Subject: New straight-cut aviation snips

Hello,

We supply roofers, gutter fitters and duct installers. We want our own straight-cut aviation tin snips: hand shears for sheet metal, worked with one hand while the other holds the sheet. We expect to sell 200,000 a year and need them at about €5 each, packed.

They must cut 1.2 mm cold-rolled steel and 0.8 mm stainless along the whole edge with no more than 300 N at the grips. One squeeze should cut at least 30 mm, and the sheet must not creep out of the jaws. The tips must open at least 20 mm to pass over folded edges. The jaws must reopen by themselves, and closing the empty tool should take less than 10 N.

Users are rough. Some will squeeze with 300 N on something that does not cut, and some will pull the open handles apart with 150 N. Neither may damage the tool. A busy fitter makes about 100 cuts a day, so please plan for 50,000 strokes, which is two years.

Closed, the snips go into a 280 mm belt pouch, and they should weigh no more than 400 g. They must stay shut in the pouch and be released by the hand that holds them. In the shop they hang on 3 mm wire hooks.

They will see rain and damp vans, with a drop of oil now and then. Users wear gloves; the hand must not slide towards the jaws, and the grips should not hurt after a day's work. Wear at the jaws must be adjustable on site with ordinary 10 mm spanners.

Please send us a proposal.

Regards,
Purchasing, hand tools

**Design reasoning**

## What 1.2 mm steel asks of one hand

For sheet of thickness t between edges crossing at angle α, I take the cutting force as t²τ/tan α. That is twice the plain shear formula, to allow for curling the waste aside and for friction. With τ = 350 N/mm², t²τ is 504 N for the steel. For 0.8 mm stainless at 560 N/mm² it is 358 N, so the steel sets the force and the stainless calls for a hard edge.

The tips are the worst place, because the load is farthest from the bolt. I place them 59 mm ahead of it. With edges crossing there at 27°, the force is 504/tan 27° = 990 N.

The abuse cases are a 300 N squeeze on jammed jaws and a 150 N pull on the open handles. I take the hand's force 120 mm behind the handle pivot.

## Choosing the layout

| Choice | Taken | Weighed against it | Why the other loses |
|---|---|---|---|
| Leverage | Two handles and two blades in a four-pivot loop | One pivot | Even at 280 mm long the hand is only about 174 mm from the bolt: 990 × 59/174 = 336 N |
| Edge line | Arc of about 146 mm radius | Straight edge, offset 4.1 mm | It crosses at only 8° at the tips: 504/tan 8° = 3.6 kN, or about 960 N at the grips |
| Handles | Folded sheet | Forged forks | Two more forgings per tool work against the €5 aim |
| Blades | One cranked forging for both | Flat plate | Flat tails lie side by side, so they cannot meet as a stop and they pull off-centre in the handles |
| Centre joint | Adjustable bolt | Rivet | Wear cannot be taken up |
| Return | Torsion spring on the handle pivot | Compression spring between the handles | 70 mm behind the pivot it must shrink from 84 to 31 mm, in the open between the handles |

## The double lever

Each blade's tail screw is 59.1 mm from the centre bolt and 34.3 mm from the handle pivot. Each blade opens 12°. The handles swing 47° between them and the blades 23°. The handle pivot moves from 30.2 to 26.1 mm behind the bolt as the tool shuts.

The handles turn 2.3 times as fast as the blades when open and 1.8 times when shut. The force ratio is therefore 2.3 × 120/20.2 = 13.7 at the throat and 1.84 × 120/59 = 3.7 at the tips. The estimated squeeze for 1.2 mm steel is 110 N at the throat and 265 N at the tips.

## Edges that stay pressed together

The crossing point runs from 20 to 59 mm ahead of the bolt, so one stroke cuts up to 39 mm. Sheet 1.2 mm thick first meets the edges about 4 mm ahead of their crossing, which leaves about 35 mm. The arc keeps the crossing angle between 18° and 27°.

The inner faces slide on each other. From 20 mm ahead of the bolt each land leans over the cutting plane, by 0.05 mm at the tip, so the edges press together where they cross. I estimate 15 to 45 N there. The bevel is 75°, for shearing. One blade has 25 teeth, 0.35 mm deep at 1.5 mm pitch, to hold the sheet.

Each blade is 5.5 mm thick at the bolt. Its tail steps into the tool's middle plane, where the two ground heels meet as the closing stop. The tips have then crossed by 0.9 mm.

## Carrying a jammed squeeze

At 300 N each tail screw carries 300 × 120/23.3 = 1.55 kN open and 1.15 kN shut. Two shear planes of an M5 shank give 1550/39.3 = 39 N/mm².

A jam at the throat loads the edge with 300 × 13.7 = 4.1 kN, and the centre bolt with 4.1 + 1.55 = 5.6 kN. The M6 thread begins at the shear plane, so I use its stress area: 5600/20.1 = 280 N/mm². A class 10.9 bolt yields in shear at about 520 N/mm², but bending comes on top and is not in this sum.

The handles are 1.5 mm sheet, 14.6 and 11.2 mm wide, one nested in the other with 0.2 mm a side. The narrower one is stressed most about 95 mm behind the pivot: 7.5 Nm over a section modulus of about 42 mm³ gives 180 N/mm².

## Stopping the handles when open

The front end of each handle's back meets a shoulder on its blade's tail. A 150 N pull puts 150 × 120 × 2.3/1.3 = 32 Nm on that stop. At 9.75 mm from the tail screw this is 3.3 kN on 5.5 × 1.5 mm of sheet edge, or about 395 N/mm². The handles are therefore hardened and tempered.

## Reopening without tiring the hand

The spring is 1.7 mm wire with 3.4 turns of 14.4 mm mean diameter. Its legs bear in the backs of the handles. Its rate is 84,460/(154 + 45) = 424 Nmm/rad, or 7.4 Nmm a degree. Wound up 38° when open, it gives 280 Nmm, rising to 630 Nmm when shut. At the hand that is 2.3 to 5.3 N before friction.

## Staying shut, and holding the hand

A latch on one tail screw hooks round a collar on the other. The spring pulls it into its seat with about 20 N. The thumb moves it by a dimple after a small squeeze, and a wave washer keeps it parked.

Each grip is a hard sleeve with a soft pad on the hand's side. Front guards keep the hand back. The finger grip has a 3.5 mm hanging eye. Both flanks of the palm grip carry a struck-out flash, the mark against live work. It is moulded 0.3 to 0.7 mm deep into the hard sleeve, because print would rub off in the glove.

## Materials and processes at 200,000 a year

| Pieces | Material | Process | What it asks of the shape |
|---|---|---|---|
| Blades | 42CrMo4 | Drop forge, toughen, machine, induction harden the edge to 56 HRC, grind | 5° draft, 1 mm or more to grind off at the edge, holes clear of the hard strip |
| Handles | C45 strip | Blank, fold, pierce, harden and temper, paint black | One thickness, generous bends |
| Centre bolt | 42CrMo4 | Cold head, roll thread, harden, blacken | Plain shank where the blade turns |
| Three link screws | 23MnB4 | Cold head, roll thread, nickel plate | Collars on the two that serve the latch |
| Latch | C45 strip | Progressive die, toughen, tumble, nickel plate | Dimple with sloping walls |
| Sleeves | PP | Injection mould | Tapered pocket, so the core draws |
| Pads | TPE | Mould over the sleeve | A definite seam to shut on |
| Spring | Spring steel wire | Form, stress relieve | Coil clear of its bush |

Lock nuts, washers, the wave washer and the nylon spring bush are bought as standard sizes.

## Order of assembly

1. Pair the blades, screw the centre bolt into the plain one, set the play and jam the nut.
2. Nest the splayed handles round the slack spring on its bush, and fit the pivot screw.
3. Squeeze the handles, slide in the tails, and fit the post screw, then wave washer, latch and latch screw.
4. Add washers and lock nuts, set so that the joints turn freely.
5. Press on the grips until they snap over the barbs on the handles.

## Check against the brief

| Target | Verdict |
|---|---|
| 1.2 mm steel and 0.8 mm stainless, 300 N | To be tested; estimate 265 N at the tips in steel |
| 30 mm a squeeze | Met: about 35 mm in 1.2 mm steel |
| Sheet does not creep out | To be tested |
| 20 mm at the tips | Met: 23 mm |
| Reopens; under 10 N to close empty | To be tested; estimate up to 7 N with friction |
| 300 N on jammed jaws | To be tested; screws and handles have margin by the sums above, but bending of the bolt and the blades must be worked out first |
| 150 N pull on open handles | To be tested |
| 50,000 strokes | To be tested; the spring is highly stressed |
| 280 mm pouch | Met: 59 + 26.1 + 166.5 = 252 mm |
| 400 g | Met: 350 g |
| Stays shut, one-hand release | To be tested |
| 3 mm hook | Met: 3.5 mm eye |
| Rain and damp | To be tested; the blades are uncoated and need their oil, and if they still rust they must get a protective finish |
| Gloves, hand kept back, comfort | To be tested |
| 10 mm spanners | Met: bolt head and centre nut |
| €5 | Not costed; the shared blade forging, folded handles and standard nuts serve it, but pieces, assembly and packing must be priced before release |

The weak spots are these:

- **Spring stress:** it reaches about 1,430 N/mm² at the inside of the coil when shut, so the wire must have at least 1,900 N/mm² strength. Its fatigue life, at 640 to 1,430 N/mm² each stroke, is still to be calculated; if it falls short, the spring needs more turns, and the handles must be made wider to hold them.
- **Reopening margin:** at the worst place the spring beats the rub of the edges by only about 1.5 times. An over-tightened centre bolt will stop the jaws opening, so the user's instructions must say to slacken it until they spring open.
- **Open stops:** a pull of about 290 N would put some 765 N/mm² on the sheet's edge, which may dent it.
- **Reach:** fully open, the grips measure about 135 mm over their outsides where the hand presses. That comes from the long cut. Small hands would have to squeeze nearer the pivot, and at 100 mm behind it the tips would take 265 × 120/100 = 318 N, over the limit. This stays open: we must ask you which hand sizes to serve, and reduce the 12° blade opening or alter the linkage if they cannot span the grips.
- **Electrical safety:** the grips do not protect against shock. The struck-out flash on the palm grip only warns against live work.

design.py (build123d, millimetres) builds the pieces and their assembly, and ends with product, the parts list, where each made piece names the folder of its shop programs. Its other words: bodies: what moves as one, the first standing still; joins: how the copies of a body hold; joints: a tree, each at 0 in the pose drawn; after: joints that move first; holds_by: the pair that keeps a setting, or hand, or load; stops: copies that meet at the end of a range; loops: pins that close a linkage; springs: their two ends; order: each copy with the way it comes from, and how far; show: about six seconds of the product at work; stands: false if it is held, hung or bolted down; yearly: how many are made in a year; spec: the ratings, loads, sizes and flows of such a product.

FILE: design.py
"""Aviation snips, straight cut. Blades and handles are drawn at 0 degrees, just past shut, and placed open."""
from math import asin, atan2, cos, degrees, hypot, pi, radians, sin, tan

from build123d import *


# Linkage
TAIL_Y = 13.5  # tail screws from the centre line, at 0 degrees
BLADE_ARM, HANDLE_ARM = 57.5, 31.5  # tail screws behind the centre bolt and behind the handle pivot, at 0 degrees
BLADE_OPEN = 12  # degrees, each blade
MID = 16.7  # cutting plane above the floor
BOLT_HOLE, SCREW_HOLE = 6.1, 5.1  # reamed for M6 and for M5
TAP_MOUTH = 7.6  # the plain blade is tapped M6, and countersunk to clear the end of the bolt's thread
EAR_HOLE = 5.2  # punched for M5
PLAY = 0.05  # of pivot and post, set by hand with the lock nuts

# Handles: origin at the handle pivot, the back of the channel toward +y
SHEET, BACK_R = 1.5, 4.6
INNER_HALF, OUTER_HALF = 5.6, 7.3  # half widths over the walls
BACK_ANGLE, BACK_OUT, BACK_END = 15, 10.5, 7  # the back's slope, and its end, out from and ahead of the tail screw
NOTCH = 3.3  # the back is cut away so deep for the tail's shoulder
SHANK_Y, KINK_R, SHANK_END, SHANK_TAPER = 16.2, 15, -160, 0.5  # the shank's back, the curve into it, its end and its taper
WALL_EDGE = [(-13.2, 17.4, 40), (17, -6.7, 5.5), (-31.5, -3.3, 2), (-37, 2.3, 2), (-68, 3, 20)]  # corners: x, y, radius; the second is the ear
WAIST = (-104, 8.8)  # where the shank's inner edge levels out into its slight taper
BARBS_X, BARB_L, BARB_W, BARB_H = (-124, -136, -148), 5, 3.5, 0.4  # embossed in the shank's back, they hold the grip

# Blades: origin at the centre bolt, inner face on z = 0, tail toward -y
BLADE_T, FORGE_DRAFT, FORGE_R = 5.5, 5, 0.6
TAIL_R = 6.3  # the tail's eye
BOSS_R, BOSS_DRAFT, BOSS_PLAY = 5.8, 7, 0.15  # a boss on each side of the eye is faced to fill its handle's channel
SHOULDER = [(6.2, 1.5), (13.2, 2)]  # the root and the top of the tail's shoulder: out from the tail screw, radius
CRANK = (-32.5, -23)  # the tail steps into the middle plane between these
JAW_CORNERS = [(-18, -27.4, 85), (13.2, -5.5, 10), (41, -5.5, 150), (59, -1.9, 1.2), (59, 0.6, 1.2), (25, 11.6, 150)]  # as forged, with 1 mm to grind off along the edge
TAIL_CORNERS, TAIL_SLOPE = [(-10.2, 11.6, 11.6), (-16.2, -10.6, 12), (-38, -10.6, 30)], 10  # then the inner edge runs on at this slope
STOP_STOCK = 0.3  # ground off the shoulder and the heel, so that each stop is a face
TRIM_PLAY = 0.1  # at the shoulder, for the trimmed end of the handle's back
HEEL_X, HEEL_W, HEEL_Y = -60, 4, 0.35  # the ground heels of the two tails meet as the closing stop
HEEL_T, HEEL_RAMP = 3, (-56, -52.5)  # the tail's end is thinner, so that the spring's leg passes it
# The jaw's crown: x, then y and z of the flank's foot, of the ridge and of the back
JAW_ROWS = [(-4, -18.5, 3, -17.5, 7, 13, 6.8), (3, -13.3, 0.5, -11.3, 6.5, 13, 6.2), (9, -9, 0.3, -5.3, 6, 12.5, 5.3), (14, -5.7, 0.8, -1.4, 5.5, 12, 4.6), (21, -5, 1.6, 0.4, 5.2, 11, 3.9),
            (30, -5, 1.8, 1.4, 4.8, 9.5, 3.3), (40, -4.5, 1.8, 1.6, 4.1, 7.2, 2.7), (50, -3.5, 1.6, 1.2, 3.2, 4.5, 2), (61, -2, 1.2, 0, 1.8, 1.4, 1.2)]
RELIEF, RELIEF_DEEP = [(7, 16, 0), (12.5, 5.3, 10), (24, 0, 25), (52, 0, 2), (55, 16, 0)], 0.25  # the jaw's inner face is ground only as a land along the edge
EDGE = [(18, -4.1), (40, -3.8), (60, -0.6)]  # the crowned cutting edge runs through these
SET, SET_FROM = 0.05, 20  # each land leans over the cutting plane, by so much at the tip: the jaws spring apart by as much, and the edges cross under 15 to 45 N
BEVEL = 75  # degrees from the inner face
WHEEL_R = 8  # run-out of the bevel at the throat
TOOTH_FROM, TOOTH_PITCH, TOOTH_DEPTH, TEETH = 2.5, 1.5, 0.35, 25

# Latch: origin at its screw
LATCH_T, LATCH_EDGE_R, LATCH_PARKED = 1.5, 0.4, 135
LATCH_GAP, LATCH_HOLE = 0.7, 6.4  # room for the wave washer, and the hole that turns on the screw's collar
LATCH_CORNERS = [(-7, -5.3, 3), (11, -5.4, 60), (31.8, -0.7, 4), (31.7, -6.8, 3), (30, -9.7, 0.8), (32.2, -10.7, 0.9), (37.6, -4.5, 10), (36.4, 4, 4.5), (17, 7.6, 90), (-7, 4.7, 3)]
DIMPLE_AT, DIMPLE_L, DIMPLE_W, DIMPLE_H, DIMPLE_R = (11.7, 0.4), 6, 3, 1.4, 2

# Grips, in their handles' frames. Rows: a point of the inner edge, one of the outer edge, half the thickness
PALM_ROWS = [(-72.3, 1.5, -64.6, 18, 9), (-73, 1.3, -65, 22.5, 9.2), (-74, 1.3, -67, 28.4, 9.3), (-75.2, 1.4, -70.3, 31.4, 9.3), (-76.5, 1.6, -73.3, 30.4, 9.3), (-78.5, 2, -76.5, 25.7, 9.3),
             (-81.5, 2.7, -80.5, 21.3, 9.2), (-87, 3.8, -87, 20.3, 9.2), (-97, 5.3, -97, 21.2, 9.1), (-110, 6.4, -110, 21.9, 9), (-125, 6.1, -125, 21.1, 8.8), (-139, 5.4, -139, 20.1, 8.7),
             (-150, 5.3, -150, 20.1, 8.7), (-157, 5.3, -157, 21.1, 8.7), (-161.5, 5.8, -161.5, 22.8, 8.3), (-164.2, 7.4, -164.2, 21.6, 6.9), (-165.8, 9.9, -165.8, 19.1, 4.6), (-166.5, 13, -166.5, 16, 1.5)]
FINGER_ROWS = [(-70.3, 1.2, -63.5, 18, 7.5), (-71.2, 1, -64.5, 23, 7.9), (-72.5, 1, -67.4, 25.7, 8.1), (-74.2, 1.2, -70.3, 24, 8.2), (-76.3, 1.6, -73.5, 20, 8.2), (-79.2, 2.2, -77.6, 18.8, 8.2),
               (-82.4, 2.9, -81.6, 19.7, 8.2), (-84.9, 3.5, -84.5, 24, 8.2), (-87, 3.9, -86.7, 30.3, 8.2), (-89.6, 4.5, -89.6, 32.2, 8.2), (-92.6, 5.1, -92.6, 29, 8.2), (-95.8, 5.7, -95.8, 23.3, 8.2),
               (-100.5, 6.4, -100.5, 20.8, 8.2), (-109, 6.8, -109, 20.2, 8.1), (-122, 6, -122, 19.3, 7.9), (-137, 4.8, -137, 18, 7.8), (-149, 4.6, -149, 17.7, 7.8), (-156, 5.1, -156, 18.7, 7.8),
               (-160.5, 6, -160.5, 20.5, 7.5), (-163.3, 7.4, -163.3, 19.9, 6.3), (-165, 9.5, -165, 18, 4.3), (-165.7, 12.3, -165.7, 15.3, 1.5)]
ROUND_SIDE, FULL_SIDE = 2.2, 4.5  # powers of the section's oval, toward the hand and toward the other grip
# Corners of the seam between sleeve and pad, in the middle plane
PALM_SEAM = [(-162.4, 40, 0), (-162.4, 13.9, 7), (-138, 13.7, 300), (-112, 14.9, 200), (-76.3, 11.6, 11), (-69.6, 40, 0)]
FINGER_SEAM = [(-160.5, 40, 0), (-160.5, 12.3, 8), (-111, 15, 150), (-97, 14.6, 8), (-91.3, 22, 0.8), (-87.3, 12, 9), (-69.3, 12, 9), (-68, 40, 0)]
SEAM_DRAFT, UNDER_PAD = 1.5, 1.1  # the seam's draft, and the sleeve's wall under the pad
HORN_RIB, RIB_T = [(-95, 14, 0), (-84.5, 14, 0), (-89.3, 33.5, 1.5)], 3  # stiffens the soft horn
KEY_AT, KEY_D = (-76.2, 14.5), 11  # cores out the palm grip's guard and keys its pad
POCKET_END, GRIP_TIGHT = -161, 0.1  # the pocket is so much smaller than the shank on each side
WINDOW_PLAY, WINDOW_DEEP = 0.3, 0.6  # the barbs snap into windows of the sleeve, and sink into the soft pad that fills them
LEAD_X, LEAD_ANGLE = -73, 2  # the pocket's mouth is flared
EYE_AT, EYE_R, EYE_HOLE, EYE_T, EYE_EDGE_R = (-151.3, 1.4), 4.8, 3.5, 3, 0.6
# The mark against live work, sunk into the palm grip's flanks down to this height from the middle plane
MARK_AT, MARK_FLOOR = (-116, 11), 8.3
FLASH = [(1.6, 0.3), (1.6, 1.7), (-5, -0.3), (-1.6, -0.3), (-1.6, -1.7), (5, 0.3)]
STRIKE_L, STRIKE_W, STRIKE_GAP = 5.4, 0.7, 0.4  # the bar across the flash, and the land left on each side of it

# Spring: its coil shows between the ears
WIRE, COIL_R, COIL_PITCH, COIL_TURNS, PRELOAD = 1.7, 7.2, 1.75, 3, 38  # wound up so many degrees when open: 280 Nmm, and 630 Nmm when shut
KNEE, KNEE_R, KNEE_ANGLE = (-38, 3.8), 5, 20  # in its handle, each leg passes the tail and bends out to the channel's back
BUSH_D, BUSH_BORE, BUSH_L, BUSH_EDGE = 10, 5.3, 8, 0.2  # a stock M5 spacer carries the coil and props the inner ears

# Link screws M5 with a number 2 cross recess, centre bolt M6 with a hexagon for a 10 mm spanner
SCREW_D, SCREW_PITCH, BOLT_D, BOLT_PITCH = 5, 0.8, 6, 1
HEAD_D, HEAD_H, HEAD_RIM = 8.8, 2.6, 0.6
CROSS_L, CROSS_W, CROSS_DEEP = 4.6, 1.2, 2  # its wings have upright ends
SLOT_W, SLOT_DEEP = 1, 1
BOLT_AF, BOLT_H, CROWN = 10, 3.5, 0.48  # the radius of a hexagon's flat top, as a share of its width
COLLAR_D, POST_H = 6.2, 4.4  # the latch turns on one screw's collar, and hooks round that of the post
BOLT_L, PIVOT_L, LATCH_L, POST_L = 20, 24, 26, 25
BOLT_THREAD, SCREW_THREAD, TIP_CHAMFER = 14.5, 9, 0.5  # the shanks are plain in all that turns on them
BOLT_NUT, SCREW_NUT = (BOLT_D, 10, 5.2, 7), (SCREW_D, 8, 4.7, 6.2)  # ISO 7040: thread, flats, hexagon, height
WASHER = (10, 5.3, 1)  # ISO 7089 for M5: outside, bore, thickness
WAVE_WASHER = (12, 6.4, 0.5)  # DIN 137 for M6, drawn flat


def polar(r, angle):
    return Vector(r * cos(radians(angle)), r * sin(radians(angle)))


def turned(point, angle):
    return Vector(point).rotate(Axis.Z, angle)


def handle_angle(blade_angle):
    return degrees(asin(turned(BLADE_TAIL, -blade_angle).Y / HANDLE_TAIL.length) - atan2(TAIL_Y, HANDLE_ARM))


BLADE_TAIL, HANDLE_TAIL = Vector(-BLADE_ARM, TAIL_Y), Vector(-HANDLE_ARM, TAIL_Y)
TAIL = turned(BLADE_TAIL, -BLADE_OPEN)  # the post screw, open
BLADE_SHUT = degrees(atan2(HEEL_Y, -HEEL_X - HEEL_W / 2))
HANDLE_OPEN, HANDLE_SHUT = handle_angle(BLADE_OPEN), handle_angle(BLADE_SHUT)
PIVOT_X = TAIL.X - turned(HANDLE_TAIL, -HANDLE_OPEN).X
LEAN = BACK_ANGLE - HANDLE_OPEN + BLADE_OPEN  # of the handle's back on its blade, open
BACK_TIP = HANDLE_TAIL + turned((BACK_END, BACK_OUT), BACK_ANGLE)
KINK = BACK_TIP - polar((BACK_TIP.Y - SHANK_Y) / sin(radians(BACK_ANGLE)), BACK_ANGLE)
KINK_RUN = KINK_R * tan(radians(BACK_ANGLE / 2))
LATCH_COLLAR = LATCH_GAP + LATCH_T
SERRATED_BOSS, PLAIN_BOSS = (half - SHEET - BOSS_PLAY for half in (OUTER_HALF, INNER_HALF))
SET_SLOPE = SET / (EDGE[-1][0] - SET_FROM)
ON_BASE = (Align.CENTER, Align.CENTER, Align.MIN)


def outline(corners, plane=Plane.XY):
    """A face inside corners of (x, y, radius)."""
    with BuildSketch() as sketch:
        with BuildLine():
            FilletPolyline([c[:2] for c in corners], radius=[c[2] for c in corners], close=True)
        make_face()
    return plane * sketch.face()


def between(rows):
    """The rows, with two more on a smooth curve between each pair."""
    ends = [[2 * a - b for a, b in zip(rows[0], rows[1])], *rows, [2 * a - b for a, b in zip(rows[-1], rows[-2])]]
    blend = lambda a, b, c, d, t: b + t * (c - a + t * (2 * a - 5 * b + 4 * c - d + t * (3 * (b - c) + d - a))) / 2
    return [[blend(*v, k / 3) for v in zip(*ends[i:i + 4])] for i in range(len(rows) - 1) for k in range(3)] + [rows[-1]]


# ---- Blades

def on_shoulder(out, ahead=0):
    """A point of the tail's shoulder, on which the end of the handle's back stops when open."""
    return (BLADE_TAIL + turned((BACK_END + TRIM_PLAY + ahead, out), LEAN)).rotate(Axis.X, 180)


def shoulder():
    """Its two corners, as forged."""
    return [(*list(on_shoulder(out, -STOP_STOCK))[:2], radius) for out, radius in SHOULDER]


def heel():
    """The corners of the tail's end: the heel as forged, and the eye."""
    root, top, end = Vector(TAIL_CORNERS[-1][:2]) - polar(18, -TAIL_SLOPE), HEEL_Y + STOP_STOCK, -BLADE_ARM - TAIL_R
    return [(root.X, root.Y, 2), (HEEL_X + HEEL_W / 2, top, 1), (HEEL_X - HEEL_W / 2, top, 1), (end, 4 - TAIL_Y, 15), (end, -TAIL_Y - TAIL_R, TAIL_R)]


def relief():
    """The hollow that is forged into the inner face, behind the land."""
    with BuildPart() as hollow:
        extrude(outline(RELIEF, Plane.XY.offset(RELIEF_DEEP)), 2, dir=(0, 0, -1))
        draft(hollow.faces().filter_by(Plane.XY, reverse=True), Plane.XY.offset(RELIEF_DEEP), 30)
    return hollow.part


def forging(boss, underside=()):
    """A blade without its edge and holes. boss: half the width over the eye. underside: the corners (x, z, radius) of the inner face, if it carries stock."""
    plan = outline(JAW_CORNERS + TAIL_CORNERS + heel() + shoulder())
    tail = [(-70, HEEL_T / 2, 0), (HEEL_RAMP[0], HEEL_T / 2, 3), (HEEL_RAMP[1], BLADE_T / 2, 3), (CRANK[0], BLADE_T / 2, 3)]
    inner = underside or [(CRANK[1], 0, 3), (SET_FROM, 0, 0), (70, (SET_FROM - 70) * SET_SLOPE, 0)]
    side = [*((x, -z, r) for x, z, r in tail), *inner, (70, BLADE_T, 0), (CRANK[1], BLADE_T, 3), *tail[::-1]]
    with BuildPart() as blade:
        extrude(plan, BLADE_T + 0.5, dir=(0, 0, 1))
        draft(blade.faces().filter_by(Plane.XY, reverse=True), Plane.XY, FORGE_DRAFT)
        mirror(about=Plane.XY)
        extrude(outline(side, Plane.XZ), 40, both=True, mode=Mode.INTERSECT)
        fillet(blade.faces().sort_by(Axis.Z)[-1].edges().sort_by(Axis.X)[-1], FORGE_R)
        for x, foot_y, foot_z, ridge_y, ridge_z, back_y, back_z in between(JAW_ROWS):
            with BuildSketch(Plane.YZ.offset(x)):
                with BuildLine():
                    Bezier((foot_y, foot_z), (ridge_y, ridge_z + 0.3), (back_y - 1, ridge_z), (back_y, back_z), weights=[1, 8, 2, 1])
                    Polyline((back_y, back_z), (20, back_z), (20, 9), (-25, 9), (-25, foot_z), (foot_y, foot_z))
                make_face()
        loft(mode=Mode.SUBTRACT)
        add(relief(), mode=Mode.SUBTRACT)
        with BuildSketch():
            with Locations((-BLADE_ARM, -TAIL_Y)):
                Circle(BOSS_R)
        extrude(amount=boss, both=True, taper=BOSS_DRAFT)
    return blade.part


def cutting_edge():
    """The edge from its run-out in the throat to beyond the tip."""
    with BuildLine() as edge:
        arc = ThreePointArc(*EDGE)
        JernArc(arc @ 0, -(arc % 0), WHEEL_R, 60)
    return Wire(edge.edges())


def tooth_gaps():
    """For each gap between teeth: its two ends on the edge, and its root."""
    arc = Edge.make_three_point_arc(*EDGE)
    at = lambda k: (TOOTH_FROM + k * TOOTH_PITCH) / arc.length
    return [(arc @ at(k), arc @ at(k + 0.5) + turned(arc % at(k + 0.5), 90) * TOOTH_DEPTH, arc @ at(k + 1)) for k in range(TEETH)]


def make_blade(boss):
    edge = cutting_edge()
    ends = sorted([edge @ 0, edge @ 1], key=lambda p: p.X)
    with BuildPart() as blade:
        add(forging(boss))
        with BuildSketch(Plane.XY.offset(-SET)):
            with BuildLine():
                add(edge)
                Polyline(ends[0], (ends[0].X, -15), (ends[1].X, -15), ends[1])
            make_face()
        extrude(amount=BLADE_T, taper=BEVEL - 90, mode=Mode.SUBTRACT)
        with Locations((HEEL_X, HEEL_Y + 1)):
            Box(2 * HEEL_W, 2, 2 * BLADE_T, mode=Mode.SUBTRACT)
        with Locations(Location(on_shoulder(BACK_OUT, -1), -LEAN)):
            Box(2, 2 * NOTCH + 1, 2 * BLADE_T, mode=Mode.SUBTRACT)
        with Locations((-BLADE_ARM, -TAIL_Y)):
            Hole(SCREW_HOLE / 2)
    return blade.part


def make_plain_blade():
    with BuildPart() as blade:
        add(make_blade(PLAIN_BOSS))
        with Locations(Rot(180, 0, 0)):
            CounterSinkHole(BOLT_D / 2, TAP_MOUTH / 2, counter_sink_angle=90)
    return blade.part


def make_serrated_blade():
    with BuildPart() as blade:
        add(make_blade(SERRATED_BOSS))
        Hole(BOLT_HOLE / 2)
        for start, root, end in tooth_gaps():
            inward = turned(end - start, 90).normalized() * (root - start).length / (TOOTH_PITCH / 2)
            gap = Face(Wire.make_polygon([root, root + (start - root) * 2, root + (end - root) * 2]))
            extrude(Pos(Z=-SET) * gap, BLADE_T, dir=inward / tan(radians(BEVEL)) + Vector(0, 0, 1), mode=Mode.SUBTRACT)
    return blade.part


# ---- Handles

def channel(half, inset=0, depth=45):
    """The solid that a handle's outer skin encloses, or with inset the one so far inside it: straight back, curve, tapered shank."""
    def profile(at, angle):
        with BuildSketch(Plane(at, x_dir=polar(1, angle + 90), z_dir=-polar(1, angle))) as sketch:
            with Locations((-depth / 2, 0)):
                RectangleRounded(depth - 2 * inset, 2 * (half - inset), BACK_R - inset)
        return sketch.sketch.face()

    front, rear = profile(KINK + polar(KINK_RUN, BACK_ANGLE), BACK_ANGLE), profile(KINK - Vector(KINK_RUN, 0), 0)
    with BuildPart() as solid:
        extrude(front, -80)
        revolve(rear, Axis(KINK + Vector(-KINK_RUN, KINK_R), (0, 0, 1)), BACK_ANGLE)
        extrude(rear, KINK.X - KINK_RUN - POCKET_END, taper=SHANK_TAPER)
    return solid.part


def shank_edge(x):
    """The shank's inner edge at x, behind its waist."""
    return x, WAIST[1] + (WAIST[0] - x) * tan(radians(SHANK_TAPER))


def shank_back(x):
    return SHANK_Y - (KINK.X - KINK_RUN - x) * tan(radians(SHANK_TAPER))


def barbs(inset=0):
    """Ramps that rise from the butt and end in a step; with inset, the hollows that the punch leaves under them."""
    with BuildPart() as ramps:
        with BuildSketch():
            with Locations([(x - inset / 2, shank_back(x) - inset) for x in BARBS_X]):
                Polygon((0, -1), (0, BARB_H), (-1, BARB_H), (-BARB_L, -0.1), (-BARB_L, -1), align=None)
        extrude(amount=(BARB_W - inset) / 2, both=True)
    return ramps.part


def wall():
    """The outline of a handle's walls, open toward the back."""
    notch, clear = (BACK_TIP + polar(out, BACK_ANGLE + 90) for out in (-NOTCH, NOTCH))
    return [(clear.X, clear.Y, 0), (notch.X, notch.Y, 1), *WALL_EDGE, (*WAIST, 0), (*shank_edge(SHANK_END), 2), (SHANK_END, clear.Y, 0)]


def make_handle(half):
    with BuildPart() as handle:
        add([channel(half), barbs()])
        add([channel(half, SHEET), barbs(SHEET)], mode=Mode.SUBTRACT)
        extrude(outline(wall()), 10, both=True, mode=Mode.INTERSECT)
        with Locations((0, 0), HANDLE_TAIL):
            Hole(EAR_HOLE / 2)
    return handle.part


def make_outer_handle():
    return make_handle(OUTER_HALF)


def make_inner_handle():
    return make_handle(INNER_HALF)


# ---- Grips: a hard sleeve, and a soft pad moulded over it where the hand presses

def grip_body(rows):
    """The upper half of a grip's outer form: full on its inner side, round toward the hand."""
    x0, y0, x1, y1, half = rows[0]
    mouth, sections = Plane((x0, y0), z_dir=(y1 - y0, x0 - x1)), []
    for x0, y0, x1, y1, half in between([(x0 + 1.5, y0, x1 + 1.5, y1 - 2, half - 0.5), *rows]):
        inner, across = Vector(x0, y0), Vector(x1 - x0, y1 - y0)
        widest = 9 / hypot(across.length, 11)
        points = []
        for k in range(16):
            c, s = cos((k + 9.5) * pi / 8), sin((k + 9.5) * pi / 8)
            power, reach = (ROUND_SIDE, 1 - widest) if c > 0 else (FULL_SIDE, widest)
            r = (abs(c) ** power + abs(s) ** power) ** (-1 / power)
            points.append(inner + across * (widest + reach * r * c) + Vector(0, 0, half * r * s))
        way = (points[1] - points[-1]) / 2
        sections.append(Wire([Edge.make_spline(points + points[:1], [way, way], parameters=list(range(17)), scale=False)]))
    return Solid.make_loft(sections).split(Plane.XY, Keep.TOP).split(mouth, Keep.BOTTOM)

def pocket(half, grow=0):
    """The room for the shank, which grips it all round; grown, the sleeve under the pad."""
    floor = [(-55, 0.7), WALL_EDGE[-1][:2], WAIST, shank_edge(POCKET_END), (POCKET_END, 30), (-55, 30)]
    with BuildPart() as room:
        add(channel(half, GRIP_TIGHT - grow))
        if not grow:
            extrude(section(section_by=Plane.YZ.offset(LEAD_X), mode=Mode.PRIVATE), 12, dir=(1, 0, 0), taper=-LEAD_ANGLE)
        extrude(Face(Wire.make_polygon([(x, y + GRIP_TIGHT - grow) for x, y in floor])), 10, both=True, mode=Mode.INTERSECT)
    return room.part


def key():
    """The tapered hole in the palm grip's guard."""
    with BuildPart() as room:
        with BuildSketch(Plane.XZ.offset(-KEY_AT[1])):
            with Locations((KEY_AT[0], 0)):
                Circle(KEY_D / 2)
        extrude(amount=-20, taper=-1)
    return room.part

def windows(half):
    """The notches across the sleeve's back that catch the barbs. The pad fills them flush with the pocket."""
    with BuildPart() as room:
        with BuildSketch():
            with Locations([(x - BARB_L / 2, shank_back(x) - WINDOW_DEEP) for x in BARBS_X]):
                Rectangle(BARB_L + 2 * WINDOW_PLAY, 4, align=(Align.CENTER, Align.MIN))
        extrude(amount=half, taper=-SEAM_DRAFT)
        add(pocket(half), mode=Mode.SUBTRACT)
    return room.part


def pad_room(kind):
    """Where the soft pad may lie: beyond its seam and outside the sleeve round the shank."""
    _, seam, half = GRIPS[kind]
    with BuildPart() as room:
        extrude(outline(seam), 10, dir=(0, 0, 1))
        draft(room.faces().filter_by(Plane.XY, reverse=True), Plane.XY, -SEAM_DRAFT)
        if kind == "palm":
            add(key())
        else:
            extrude(outline(HORN_RIB), RIB_T / 2, dir=(0, 0, 1), mode=Mode.SUBTRACT)
        add(pocket(half, UNDER_PAD), mode=Mode.SUBTRACT)
        add(windows(half))
    return room.part


def eye():
    """The hanging eye."""
    with BuildPart() as tab:
        with BuildSketch():
            with Locations(EYE_AT):
                Circle(EYE_R)
                Rectangle(2 * EYE_R, EYE_R + 1, align=(Align.CENTER, Align.MIN))
                Circle(EYE_HOLE / 2, mode=Mode.SUBTRACT)
        extrude(amount=EYE_T / 2)
        fillet(tab.edges().group_by(Axis.Z)[-1], EYE_EDGE_R)
    return tab.part


def live_mark():
    """A flash struck out, as the room to sink into the sleeve."""
    with BuildPart() as mark:
        with BuildSketch(Plane.XY.offset(MARK_FLOOR)):
            with Locations(MARK_AT):
                Polygon(*FLASH, align=None)
                Rectangle(STRIKE_L, STRIKE_W + 2 * STRIKE_GAP, rotation=-45, mode=Mode.SUBTRACT)
                Rectangle(STRIKE_L, STRIKE_W, rotation=-45)
        extrude(amount=2)
    return mark.part


GRIPS = {"palm": (PALM_ROWS, PALM_SEAM, OUTER_HALF), "finger": (FINGER_ROWS, FINGER_SEAM, INNER_HALF)}


def make_sleeve(kind, on_mandrel=False):
    """On its smooth mandrel the sleeve is ready for its pad."""
    rows, _, half = GRIPS[kind]
    with BuildPart() as sleeve:
        add(grip_body(rows))
        add(pad_room(kind), mode=Mode.SUBTRACT)
        if kind == "finger":
            add(eye())
        else:
            add(live_mark(), mode=Mode.SUBTRACT)
        if not on_mandrel:
            add(pocket(half), mode=Mode.SUBTRACT)
        mirror(about=Plane.XY)
    return sleeve.part


def make_pad(kind):
    with BuildPart() as pad:
        add(grip_body(GRIPS[kind][0]))
        add(pad_room(kind), mode=Mode.INTERSECT)
        mirror(about=Plane.XY)
    return pad.part


# ---- Latch and spring

def make_latch():
    with BuildPart() as latch:
        extrude(outline(LATCH_CORNERS), LATCH_T)
        fillet(latch.edges().group_by(Axis.Z)[-1], LATCH_EDGE_R)
        for z, mode in ((LATCH_T, Mode.ADD), (0, Mode.SUBTRACT)):
            with BuildSketch(Plane.XY.offset(z)):
                with Locations(DIMPLE_AT):
                    SlotOverall(DIMPLE_L + 2 * DIMPLE_H, DIMPLE_W + 2 * DIMPLE_H)
            extrude(amount=DIMPLE_H, taper=45, mode=mode)
        fillet(latch.edges().group_by(Axis.Z)[-1], DIMPLE_R)
        Hole(LATCH_HOLE / 2)
    return latch.part


LEG = (Vector(KNEE).length ** 2 - COIL_R ** 2) ** 0.5
LEG_ANGLE = degrees(atan2(KNEE[1], KNEE[0]) - atan2(COIL_R, -LEG)) - HANDLE_OPEN
COIL_WRAP = 360 * COIL_TURNS + 2 * (90 + LEG_ANGLE)
COIL_H = COIL_PITCH * COIL_WRAP / 360
FOOT_RISE = SHANK_Y - SHEET - WIRE / 2 * cos(radians(KNEE_ANGLE)) - KNEE[1]
FOOT = turned(Vector(KNEE) + Vector(-FOOT_RISE / tan(radians(KNEE_ANGLE)), FOOT_RISE), -HANDLE_OPEN)


def spring_leg():
    """The corners of the leg in the inner handle: off the coil, along the wall to its knee, and into the middle of the channel's back."""
    return [*(turned((-x, COIL_R, COIL_H / 2), LEG_ANGLE) for x in (0, LEG)), FOOT]


def make_spring():
    leg = spring_leg()
    with BuildLine() as path:
        FilletPolyline(leg, radius=KNEE_R)
        FilletPolyline([p.rotate(Axis.X, 180) for p in leg], radius=KNEE_R)
        add(Helix(COIL_PITCH, COIL_H, COIL_R, (0, 0, -COIL_H / 2), mode=Mode.PRIVATE).rotate(Axis.Z, -LEG_ANGLE - 90))
    wire = Wire(path.edges())
    with BuildPart() as spring:
        with BuildSketch(Plane(wire @ 0, z_dir=wire % 0)):
            Circle(WIRE / 2)
        sweep(path=wire)
    return spring.part


def make_spring_bush():
    with BuildPart() as bush:
        Cylinder(BUSH_D / 2, BUSH_L, align=ON_BASE)
        chamfer(bush.edges().filter_by(GeomType.CIRCLE), BUSH_EDGE)
        Hole(BUSH_BORE / 2)
    return bush.part


# ---- Fasteners: origin under the head, shank toward -z

def cross():
    """The corners of a number 2 cross recess."""
    a, b = CROSS_L / 2, CROSS_W / 2
    return [turned(p, 90 * k) for k in range(4) for p in ((a, -b), (a, b), (1.6 * b, b), (b, 1.6 * b))]


def shank(d, length):
    """The corners of a shank's half section, from its tip to the head."""
    return [(0, -length), (d / 2 - TIP_CHAMFER, -length), (d / 2, TIP_CHAMFER - length), (d / 2, 0)]


def make_screw(length, collar=0):
    with BuildPart() as screw:
        with BuildSketch(Plane.XZ):
            with BuildLine():
                Polyline((0, HEAD_H), *shank(SCREW_D, length), (HEAD_D / 2, 0), (HEAD_D / 2, HEAD_RIM))
                TangentArc((0, HEAD_H), (HEAD_D / 2, HEAD_RIM), tangent=(1, 0))
            make_face()
        revolve(axis=Axis.Z)
        if collar:
            Cylinder(COLLAR_D / 2, collar, align=(Align.CENTER, Align.CENTER, Align.MAX))
        with BuildSketch(Plane.XY.offset(HEAD_H)):
            Polygon(*cross(), align=None)
        extrude(amount=-CROSS_DEEP, mode=Mode.SUBTRACT)
        with Locations((0, 0, HEAD_H)):
            Box(2 * HEAD_D, SLOT_W, 2 * SLOT_DEEP, mode=Mode.SUBTRACT)
    return screw.part


def hexagon(flats, height):
    """A hexagon on z = 0, its top corners chamfered at 30 degrees."""
    with BuildPart() as prism:
        with BuildSketch():
            RegularPolygon(flats / 2, 6, major_radius=False)
        extrude(amount=height)
        Cone(CROWN * flats + height / tan(radians(30)), CROWN * flats, height, align=ON_BASE, mode=Mode.INTERSECT)
    return prism.part


def make_centre_bolt():
    with BuildPart() as bolt:
        with BuildSketch(Plane.XZ):
            Polygon((0, 0), *shank(BOLT_D, BOLT_L), align=None)
        revolve(axis=Axis.Z)
        add(hexagon(BOLT_AF, BOLT_H))
    return bolt.part


def make_lock_nut(d, flats, body, height):
    with BuildPart() as nut:
        add(hexagon(flats, body))
        with Locations((0, 0, body)):
            Cone(0.47 * flats, 0.4 * flats, height - body, align=ON_BASE)
        Hole(d / 2)
    return nut.part


def make_washer(outside, bore, thickness):
    with BuildPart() as washer:
        with BuildSketch():
            Circle(outside / 2)
            Circle(bore / 2, mode=Mode.SUBTRACT)
        extrude(amount=thickness)
    return washer.part


def at_mid(x=0, y=0, z=0, angle=0, over=False):
    return Pos(x, y, MID + z) * Rot(0, 0, angle) * Rot(180 * over, 0, 0)


if __name__ == "__main__":
    outer, inner = at_mid(PIVOT_X, angle=HANDLE_OPEN, over=True), at_mid(PIVOT_X, angle=-HANDLE_OPEN)
    nut, washer = Pos(Z=WASHER[2]) * make_lock_nut(*SCREW_NUT), make_washer(*WASHER)
    seats = [at_mid(PIVOT_X, 0, -OUTER_HALF - PLAY, over=True), at_mid(TAIL.X, -TAIL.Y, -OUTER_HALF, over=True), at_mid(TAIL.X, TAIL.Y, -INNER_HALF - PLAY, over=True)]
    assembly = Compound(children=[
        outer * make_outer_handle(),  # Outer handle-1
        inner * make_inner_handle(),  # Inner handle-1
        outer * make_sleeve("palm"),  # Palm grip-1
        outer * make_pad("palm"),  # Palm pad-1
        inner * make_sleeve("finger"),  # Finger grip-1
        inner * make_pad("finger"),  # Finger pad-1
        at_mid(angle=BLADE_OPEN) * make_serrated_blade(),  # Serrated blade-1
        at_mid(angle=-BLADE_OPEN, over=True) * make_plain_blade(),  # Plain blade-1
        at_mid(z=BLADE_T, angle=42) * make_centre_bolt(),  # Centre bolt-1
        at_mid(z=-BLADE_T, over=True) * make_lock_nut(*BOLT_NUT),  # Centre nut-1
        at_mid(PIVOT_X) * make_spring(),  # Spring-1
        at_mid(PIVOT_X, 0, SHEET - INNER_HALF) * make_spring_bush(),  # Spring bush-1
        at_mid(PIVOT_X, 0, OUTER_HALF, 42) * make_screw(PIVOT_L),  # Pivot screw-1
        at_mid(TAIL.X, -TAIL.Y, OUTER_HALF + LATCH_COLLAR, 12) * make_screw(LATCH_L, LATCH_COLLAR),  # Latch screw-1
        at_mid(TAIL.X, TAIL.Y, INNER_HALF + POST_H, -40) * make_screw(POST_L, POST_H),  # Post screw-1
        at_mid(TAIL.X, -TAIL.Y, OUTER_HALF + LATCH_GAP, LATCH_PARKED) * make_latch(),  # Latch-1
        at_mid(TAIL.X, -TAIL.Y, OUTER_HALF) * make_washer(*WAVE_WASHER),  # Wave washer-1
        *[seat * washer for seat in seats],  # Washer
        *[seat * nut for seat in seats],  # Lock nut
    ])

SHUT = 2 * (HANDLE_OPEN - HANDLE_SHUT)  # the heels meet
LATCHED = SHUT - 2.6  # the spring has drawn the post into the hook
HOOKED, STOWED = -11.3, 59  # the latch meets the post, and the palm grip
UP, DOWN = [0, 0, 1], [0, 0, -1]
LATCH_PIVOT, POST = [TAIL.X, -TAIL.Y, MID], [TAIL.X, TAIL.Y, MID]
HAND = Vector(PIVOT_X, 0, MID) + turned((-120, 19.4), -HANDLE_OPEN)  # where the fingers press


def thread(length, d=SCREW_D, pitch=SCREW_PITCH, threaded=SCREW_THREAD):
    return [{"male": True, "d": d, "pitch": pitch, "from": [0, 0, -length], "to": [0, 0, threaded - length]}]


product = {
    "name": "Aviation snips 250 mm, straight cut",
    "yearly": 200000,
    "pieces": {
        "Outer handle": {"folder": "outer_handle", "material": "steel C45", "finish": "black paint"},
        "Inner handle": {"folder": "inner_handle", "material": "steel C45", "finish": "black paint"},
        "Palm grip": {"folder": "palm_grip", "material": "PP", "finish": "black plastic"},
        "Palm pad": {"folder": "palm_pad", "material": "TPE", "finish": "#e8232a plastic"},
        "Finger grip": {"folder": "finger_grip", "material": "PP", "finish": "black plastic"},
        "Finger pad": {"folder": "finger_pad", "material": "TPE", "finish": "#e8232a plastic"},
        "Serrated blade": {"folder": "serrated_blade", "material": "alloy steel 42CrMo4", "finish": "#646454 steel"},
        "Plain blade": {"folder": "plain_blade", "material": "alloy steel 42CrMo4", "finish": "#646454 steel",
                        "threads": [{"male": False, "d": BOLT_D, "pitch": BOLT_PITCH, "from": [0, 0, 0], "to": [0, 0, BLADE_T]}]},
        "Centre bolt": {"folder": "centre_bolt", "material": "alloy steel 42CrMo4", "finish": "blackened steel", "threads": thread(BOLT_L, BOLT_D, BOLT_PITCH, BOLT_THREAD)},
        "Centre nut": {"bought": "ISO7040 M6"},
        "Spring": {"folder": "spring", "material": "spring steel", "finish": "blackened steel"},
        "Spring bush": {"bought": "round spacer M5 x 8, bore 5.3, outside 10, nylon", "material": "PA6", "finish": "black plastic", "grams": 0.5},
        "Pivot screw": {"folder": "pivot_screw", "material": "bolt steel 23MnB4", "finish": "nickel", "threads": thread(PIVOT_L)},
        "Latch screw": {"folder": "latch_screw", "material": "bolt steel 23MnB4", "finish": "nickel", "threads": thread(LATCH_L)},
        "Post screw": {"folder": "post_screw", "material": "bolt steel 23MnB4", "finish": "nickel", "threads": thread(POST_L)},
        "Latch": {"folder": "latch", "material": "steel C45", "finish": "nickel"},
        "Wave washer": {"bought": "DIN137 M6"},
        "Washer": {"bought": "ISO7089 M5"},
        "Lock nut": {"bought": "ISO7040 M5"},
    },
    "bodies": {
        "outer handle": ["Outer handle-1"],
        "inner handle": ["Inner handle-1", "Finger grip-1", "Finger pad-1", "Post screw-1", "Washer-3", "Lock nut-3"],
        "upper blade": ["Serrated blade-1"],
        "lower blade": ["Plain blade-1", "Centre bolt-1", "Centre nut-1"],  # the bolt is turned in until the play is gone, then the nut is jammed on the blade
        "latch": ["Latch-1"],
    },
    "joins": [["Palm grip-1", "Outer handle-1", "press"], ["Finger grip-1", "Inner handle-1", "press"],
              ["Palm grip-1", "Outer handle-1", "snap"], ["Finger grip-1", "Inner handle-1", "snap"],
              ["Palm pad-1", "Palm grip-1", "overmould"], ["Finger pad-1", "Finger grip-1", "overmould"]],
    "joints": [
        {"name": "squeeze", "type": "hinge", "on": "outer handle", "moves": "inner handle", "at": [PIVOT_X, 0, MID], "axis": UP, "range": [0, SHUT]},
        {"name": "tail", "type": "hinge", "on": "outer handle", "moves": "upper blade", "at": LATCH_PIVOT, "axis": UP},
        {"name": "jaws", "type": "hinge", "on": "upper blade", "moves": "lower blade", "at": [0, 0, MID], "axis": UP},
        {"name": "latch", "type": "hinge", "on": "outer handle", "moves": "latch", "at": LATCH_PIVOT, "axis": UP, "range": [HOOKED, STOWED],
         "after": {"squeeze": SHUT}, "holds_by": ["Wave washer-1", "Latch-1"]},  # with the handles open it swings on past the post's place
    ],
    "loops": [{"between": ["lower blade", "inner handle"], "at": POST, "axis": UP}],
    "stops": [{"joint": "squeeze", "at": 0, "between": ["Inner handle-1", "Plain blade-1"]},
              {"joint": "squeeze", "at": 0, "between": ["Outer handle-1", "Serrated blade-1"]},
              {"joint": "squeeze", "at": SHUT, "between": ["Plain blade-1", "Serrated blade-1"]},
              {"joint": "latch", "at": HOOKED, "between": ["Latch-1", "Post screw-1"]},
              {"joint": "latch", "at": STOWED, "between": ["Latch-1", "Palm grip-1"]}],
    "springs": [{"copy": "Spring-1", "from": ["outer handle", [PIVOT_X + FOOT.X, -FOOT.Y, MID]], "to": ["inner handle", [PIVOT_X + FOOT.X, FOOT.Y, MID]]}],
    "order": [
        # The pads are moulded onto their sleeves, not pushed on
        {"group": "palm grip", "steps": [{"put": ["Palm grip-1"]}, {"put": ["Palm pad-1"], "from": list(polar(1, HANDLE_OPEN - 90)), "travel": 30}]},
        {"group": "finger grip", "steps": [{"put": ["Finger grip-1"]}, {"put": ["Finger pad-1"], "from": list(polar(1, 90 - HANDLE_OPEN)), "travel": 30}]},
        {"group": "spring", "steps": [{"put": ["Spring bush-1"]}, {"put": ["Spring-1"], "from": UP, "travel": 10}]},
        {"group": "blades", "steps": [{"put": ["Plain blade-1"]}, {"put": ["Serrated blade-1"], "from": UP, "travel": 15},
                                      {"put": ["Centre bolt-1"], "from": UP, "travel": 25}, {"put": ["Centre nut-1"], "from": DOWN, "travel": 12}]},
        # The handles are pinned splayed, with the spring slack, and are then squeezed to take the tails
        {"put": ["Inner handle-1"]},
        {"put": ["@spring"], "from": list(polar(1, -100)), "travel": 40},
        {"put": ["Outer handle-1"], "from": list(polar(1, -100)), "travel": 60},
        {"put": ["Pivot screw-1"], "from": UP, "travel": 28},
        {"put": ["@blades"], "from": [1, 0, 0], "travel": 50},
        {"put": ["Post screw-1"], "from": UP, "travel": 28},
        {"put": ["Wave washer-1"], "from": UP, "travel": 10},
        {"put": ["Latch-1"], "from": UP, "travel": 10},
        {"put": ["Latch screw-1"], "from": UP, "travel": 28},
        {"put": ["Washer-1", "Washer-2", "Washer-3"], "from": DOWN, "travel": 12},
        {"put": ["Lock nut-1", "Lock nut-2", "Lock nut-3"], "from": DOWN, "travel": 12},
        {"put": ["@palm grip"], "from": list(-polar(1, HANDLE_OPEN)), "travel": 100},
        {"put": ["@finger grip"], "from": list(-polar(1, -HANDLE_OPEN)), "travel": 100},
    ],
    "show": [{"move": {"latch": STOWED - 10}, "seconds": 0.6}, {"move": {"squeeze": SHUT}, "seconds": 0.9}, {"move": {"squeeze": 0}, "seconds": 0.7},
             {"move": {"squeeze": SHUT}, "seconds": 0.9}, {"move": {"latch": HOOKED}, "seconds": 1}, {"move": {"squeeze": LATCHED}, "seconds": 0.5},
             {"move": {"squeeze": SHUT}, "seconds": 0.4}, {"move": {"latch": 0}, "seconds": 0.4}, {"move": {"squeeze": 0}, "seconds": 0.8}],
    "stands": False,
    # Rated for 1.2 mm cold-rolled steel, with a squeeze of 300 N at the most
    "spec": {"grams": 350,
             "work": [{"drive": "squeeze", "by": "hand", "out": "jaws", "travel": 2 * (BLADE_OPEN - BLADE_SHUT), "newtons": 30000}],
             "loads": [{"joint": "squeeze", "newtons": 300}, {"on": "Finger pad-1", "newtons": 300, "way": list(polar(1, -90 - HANDLE_OPEN)), "at": list(HAND)}]},
}
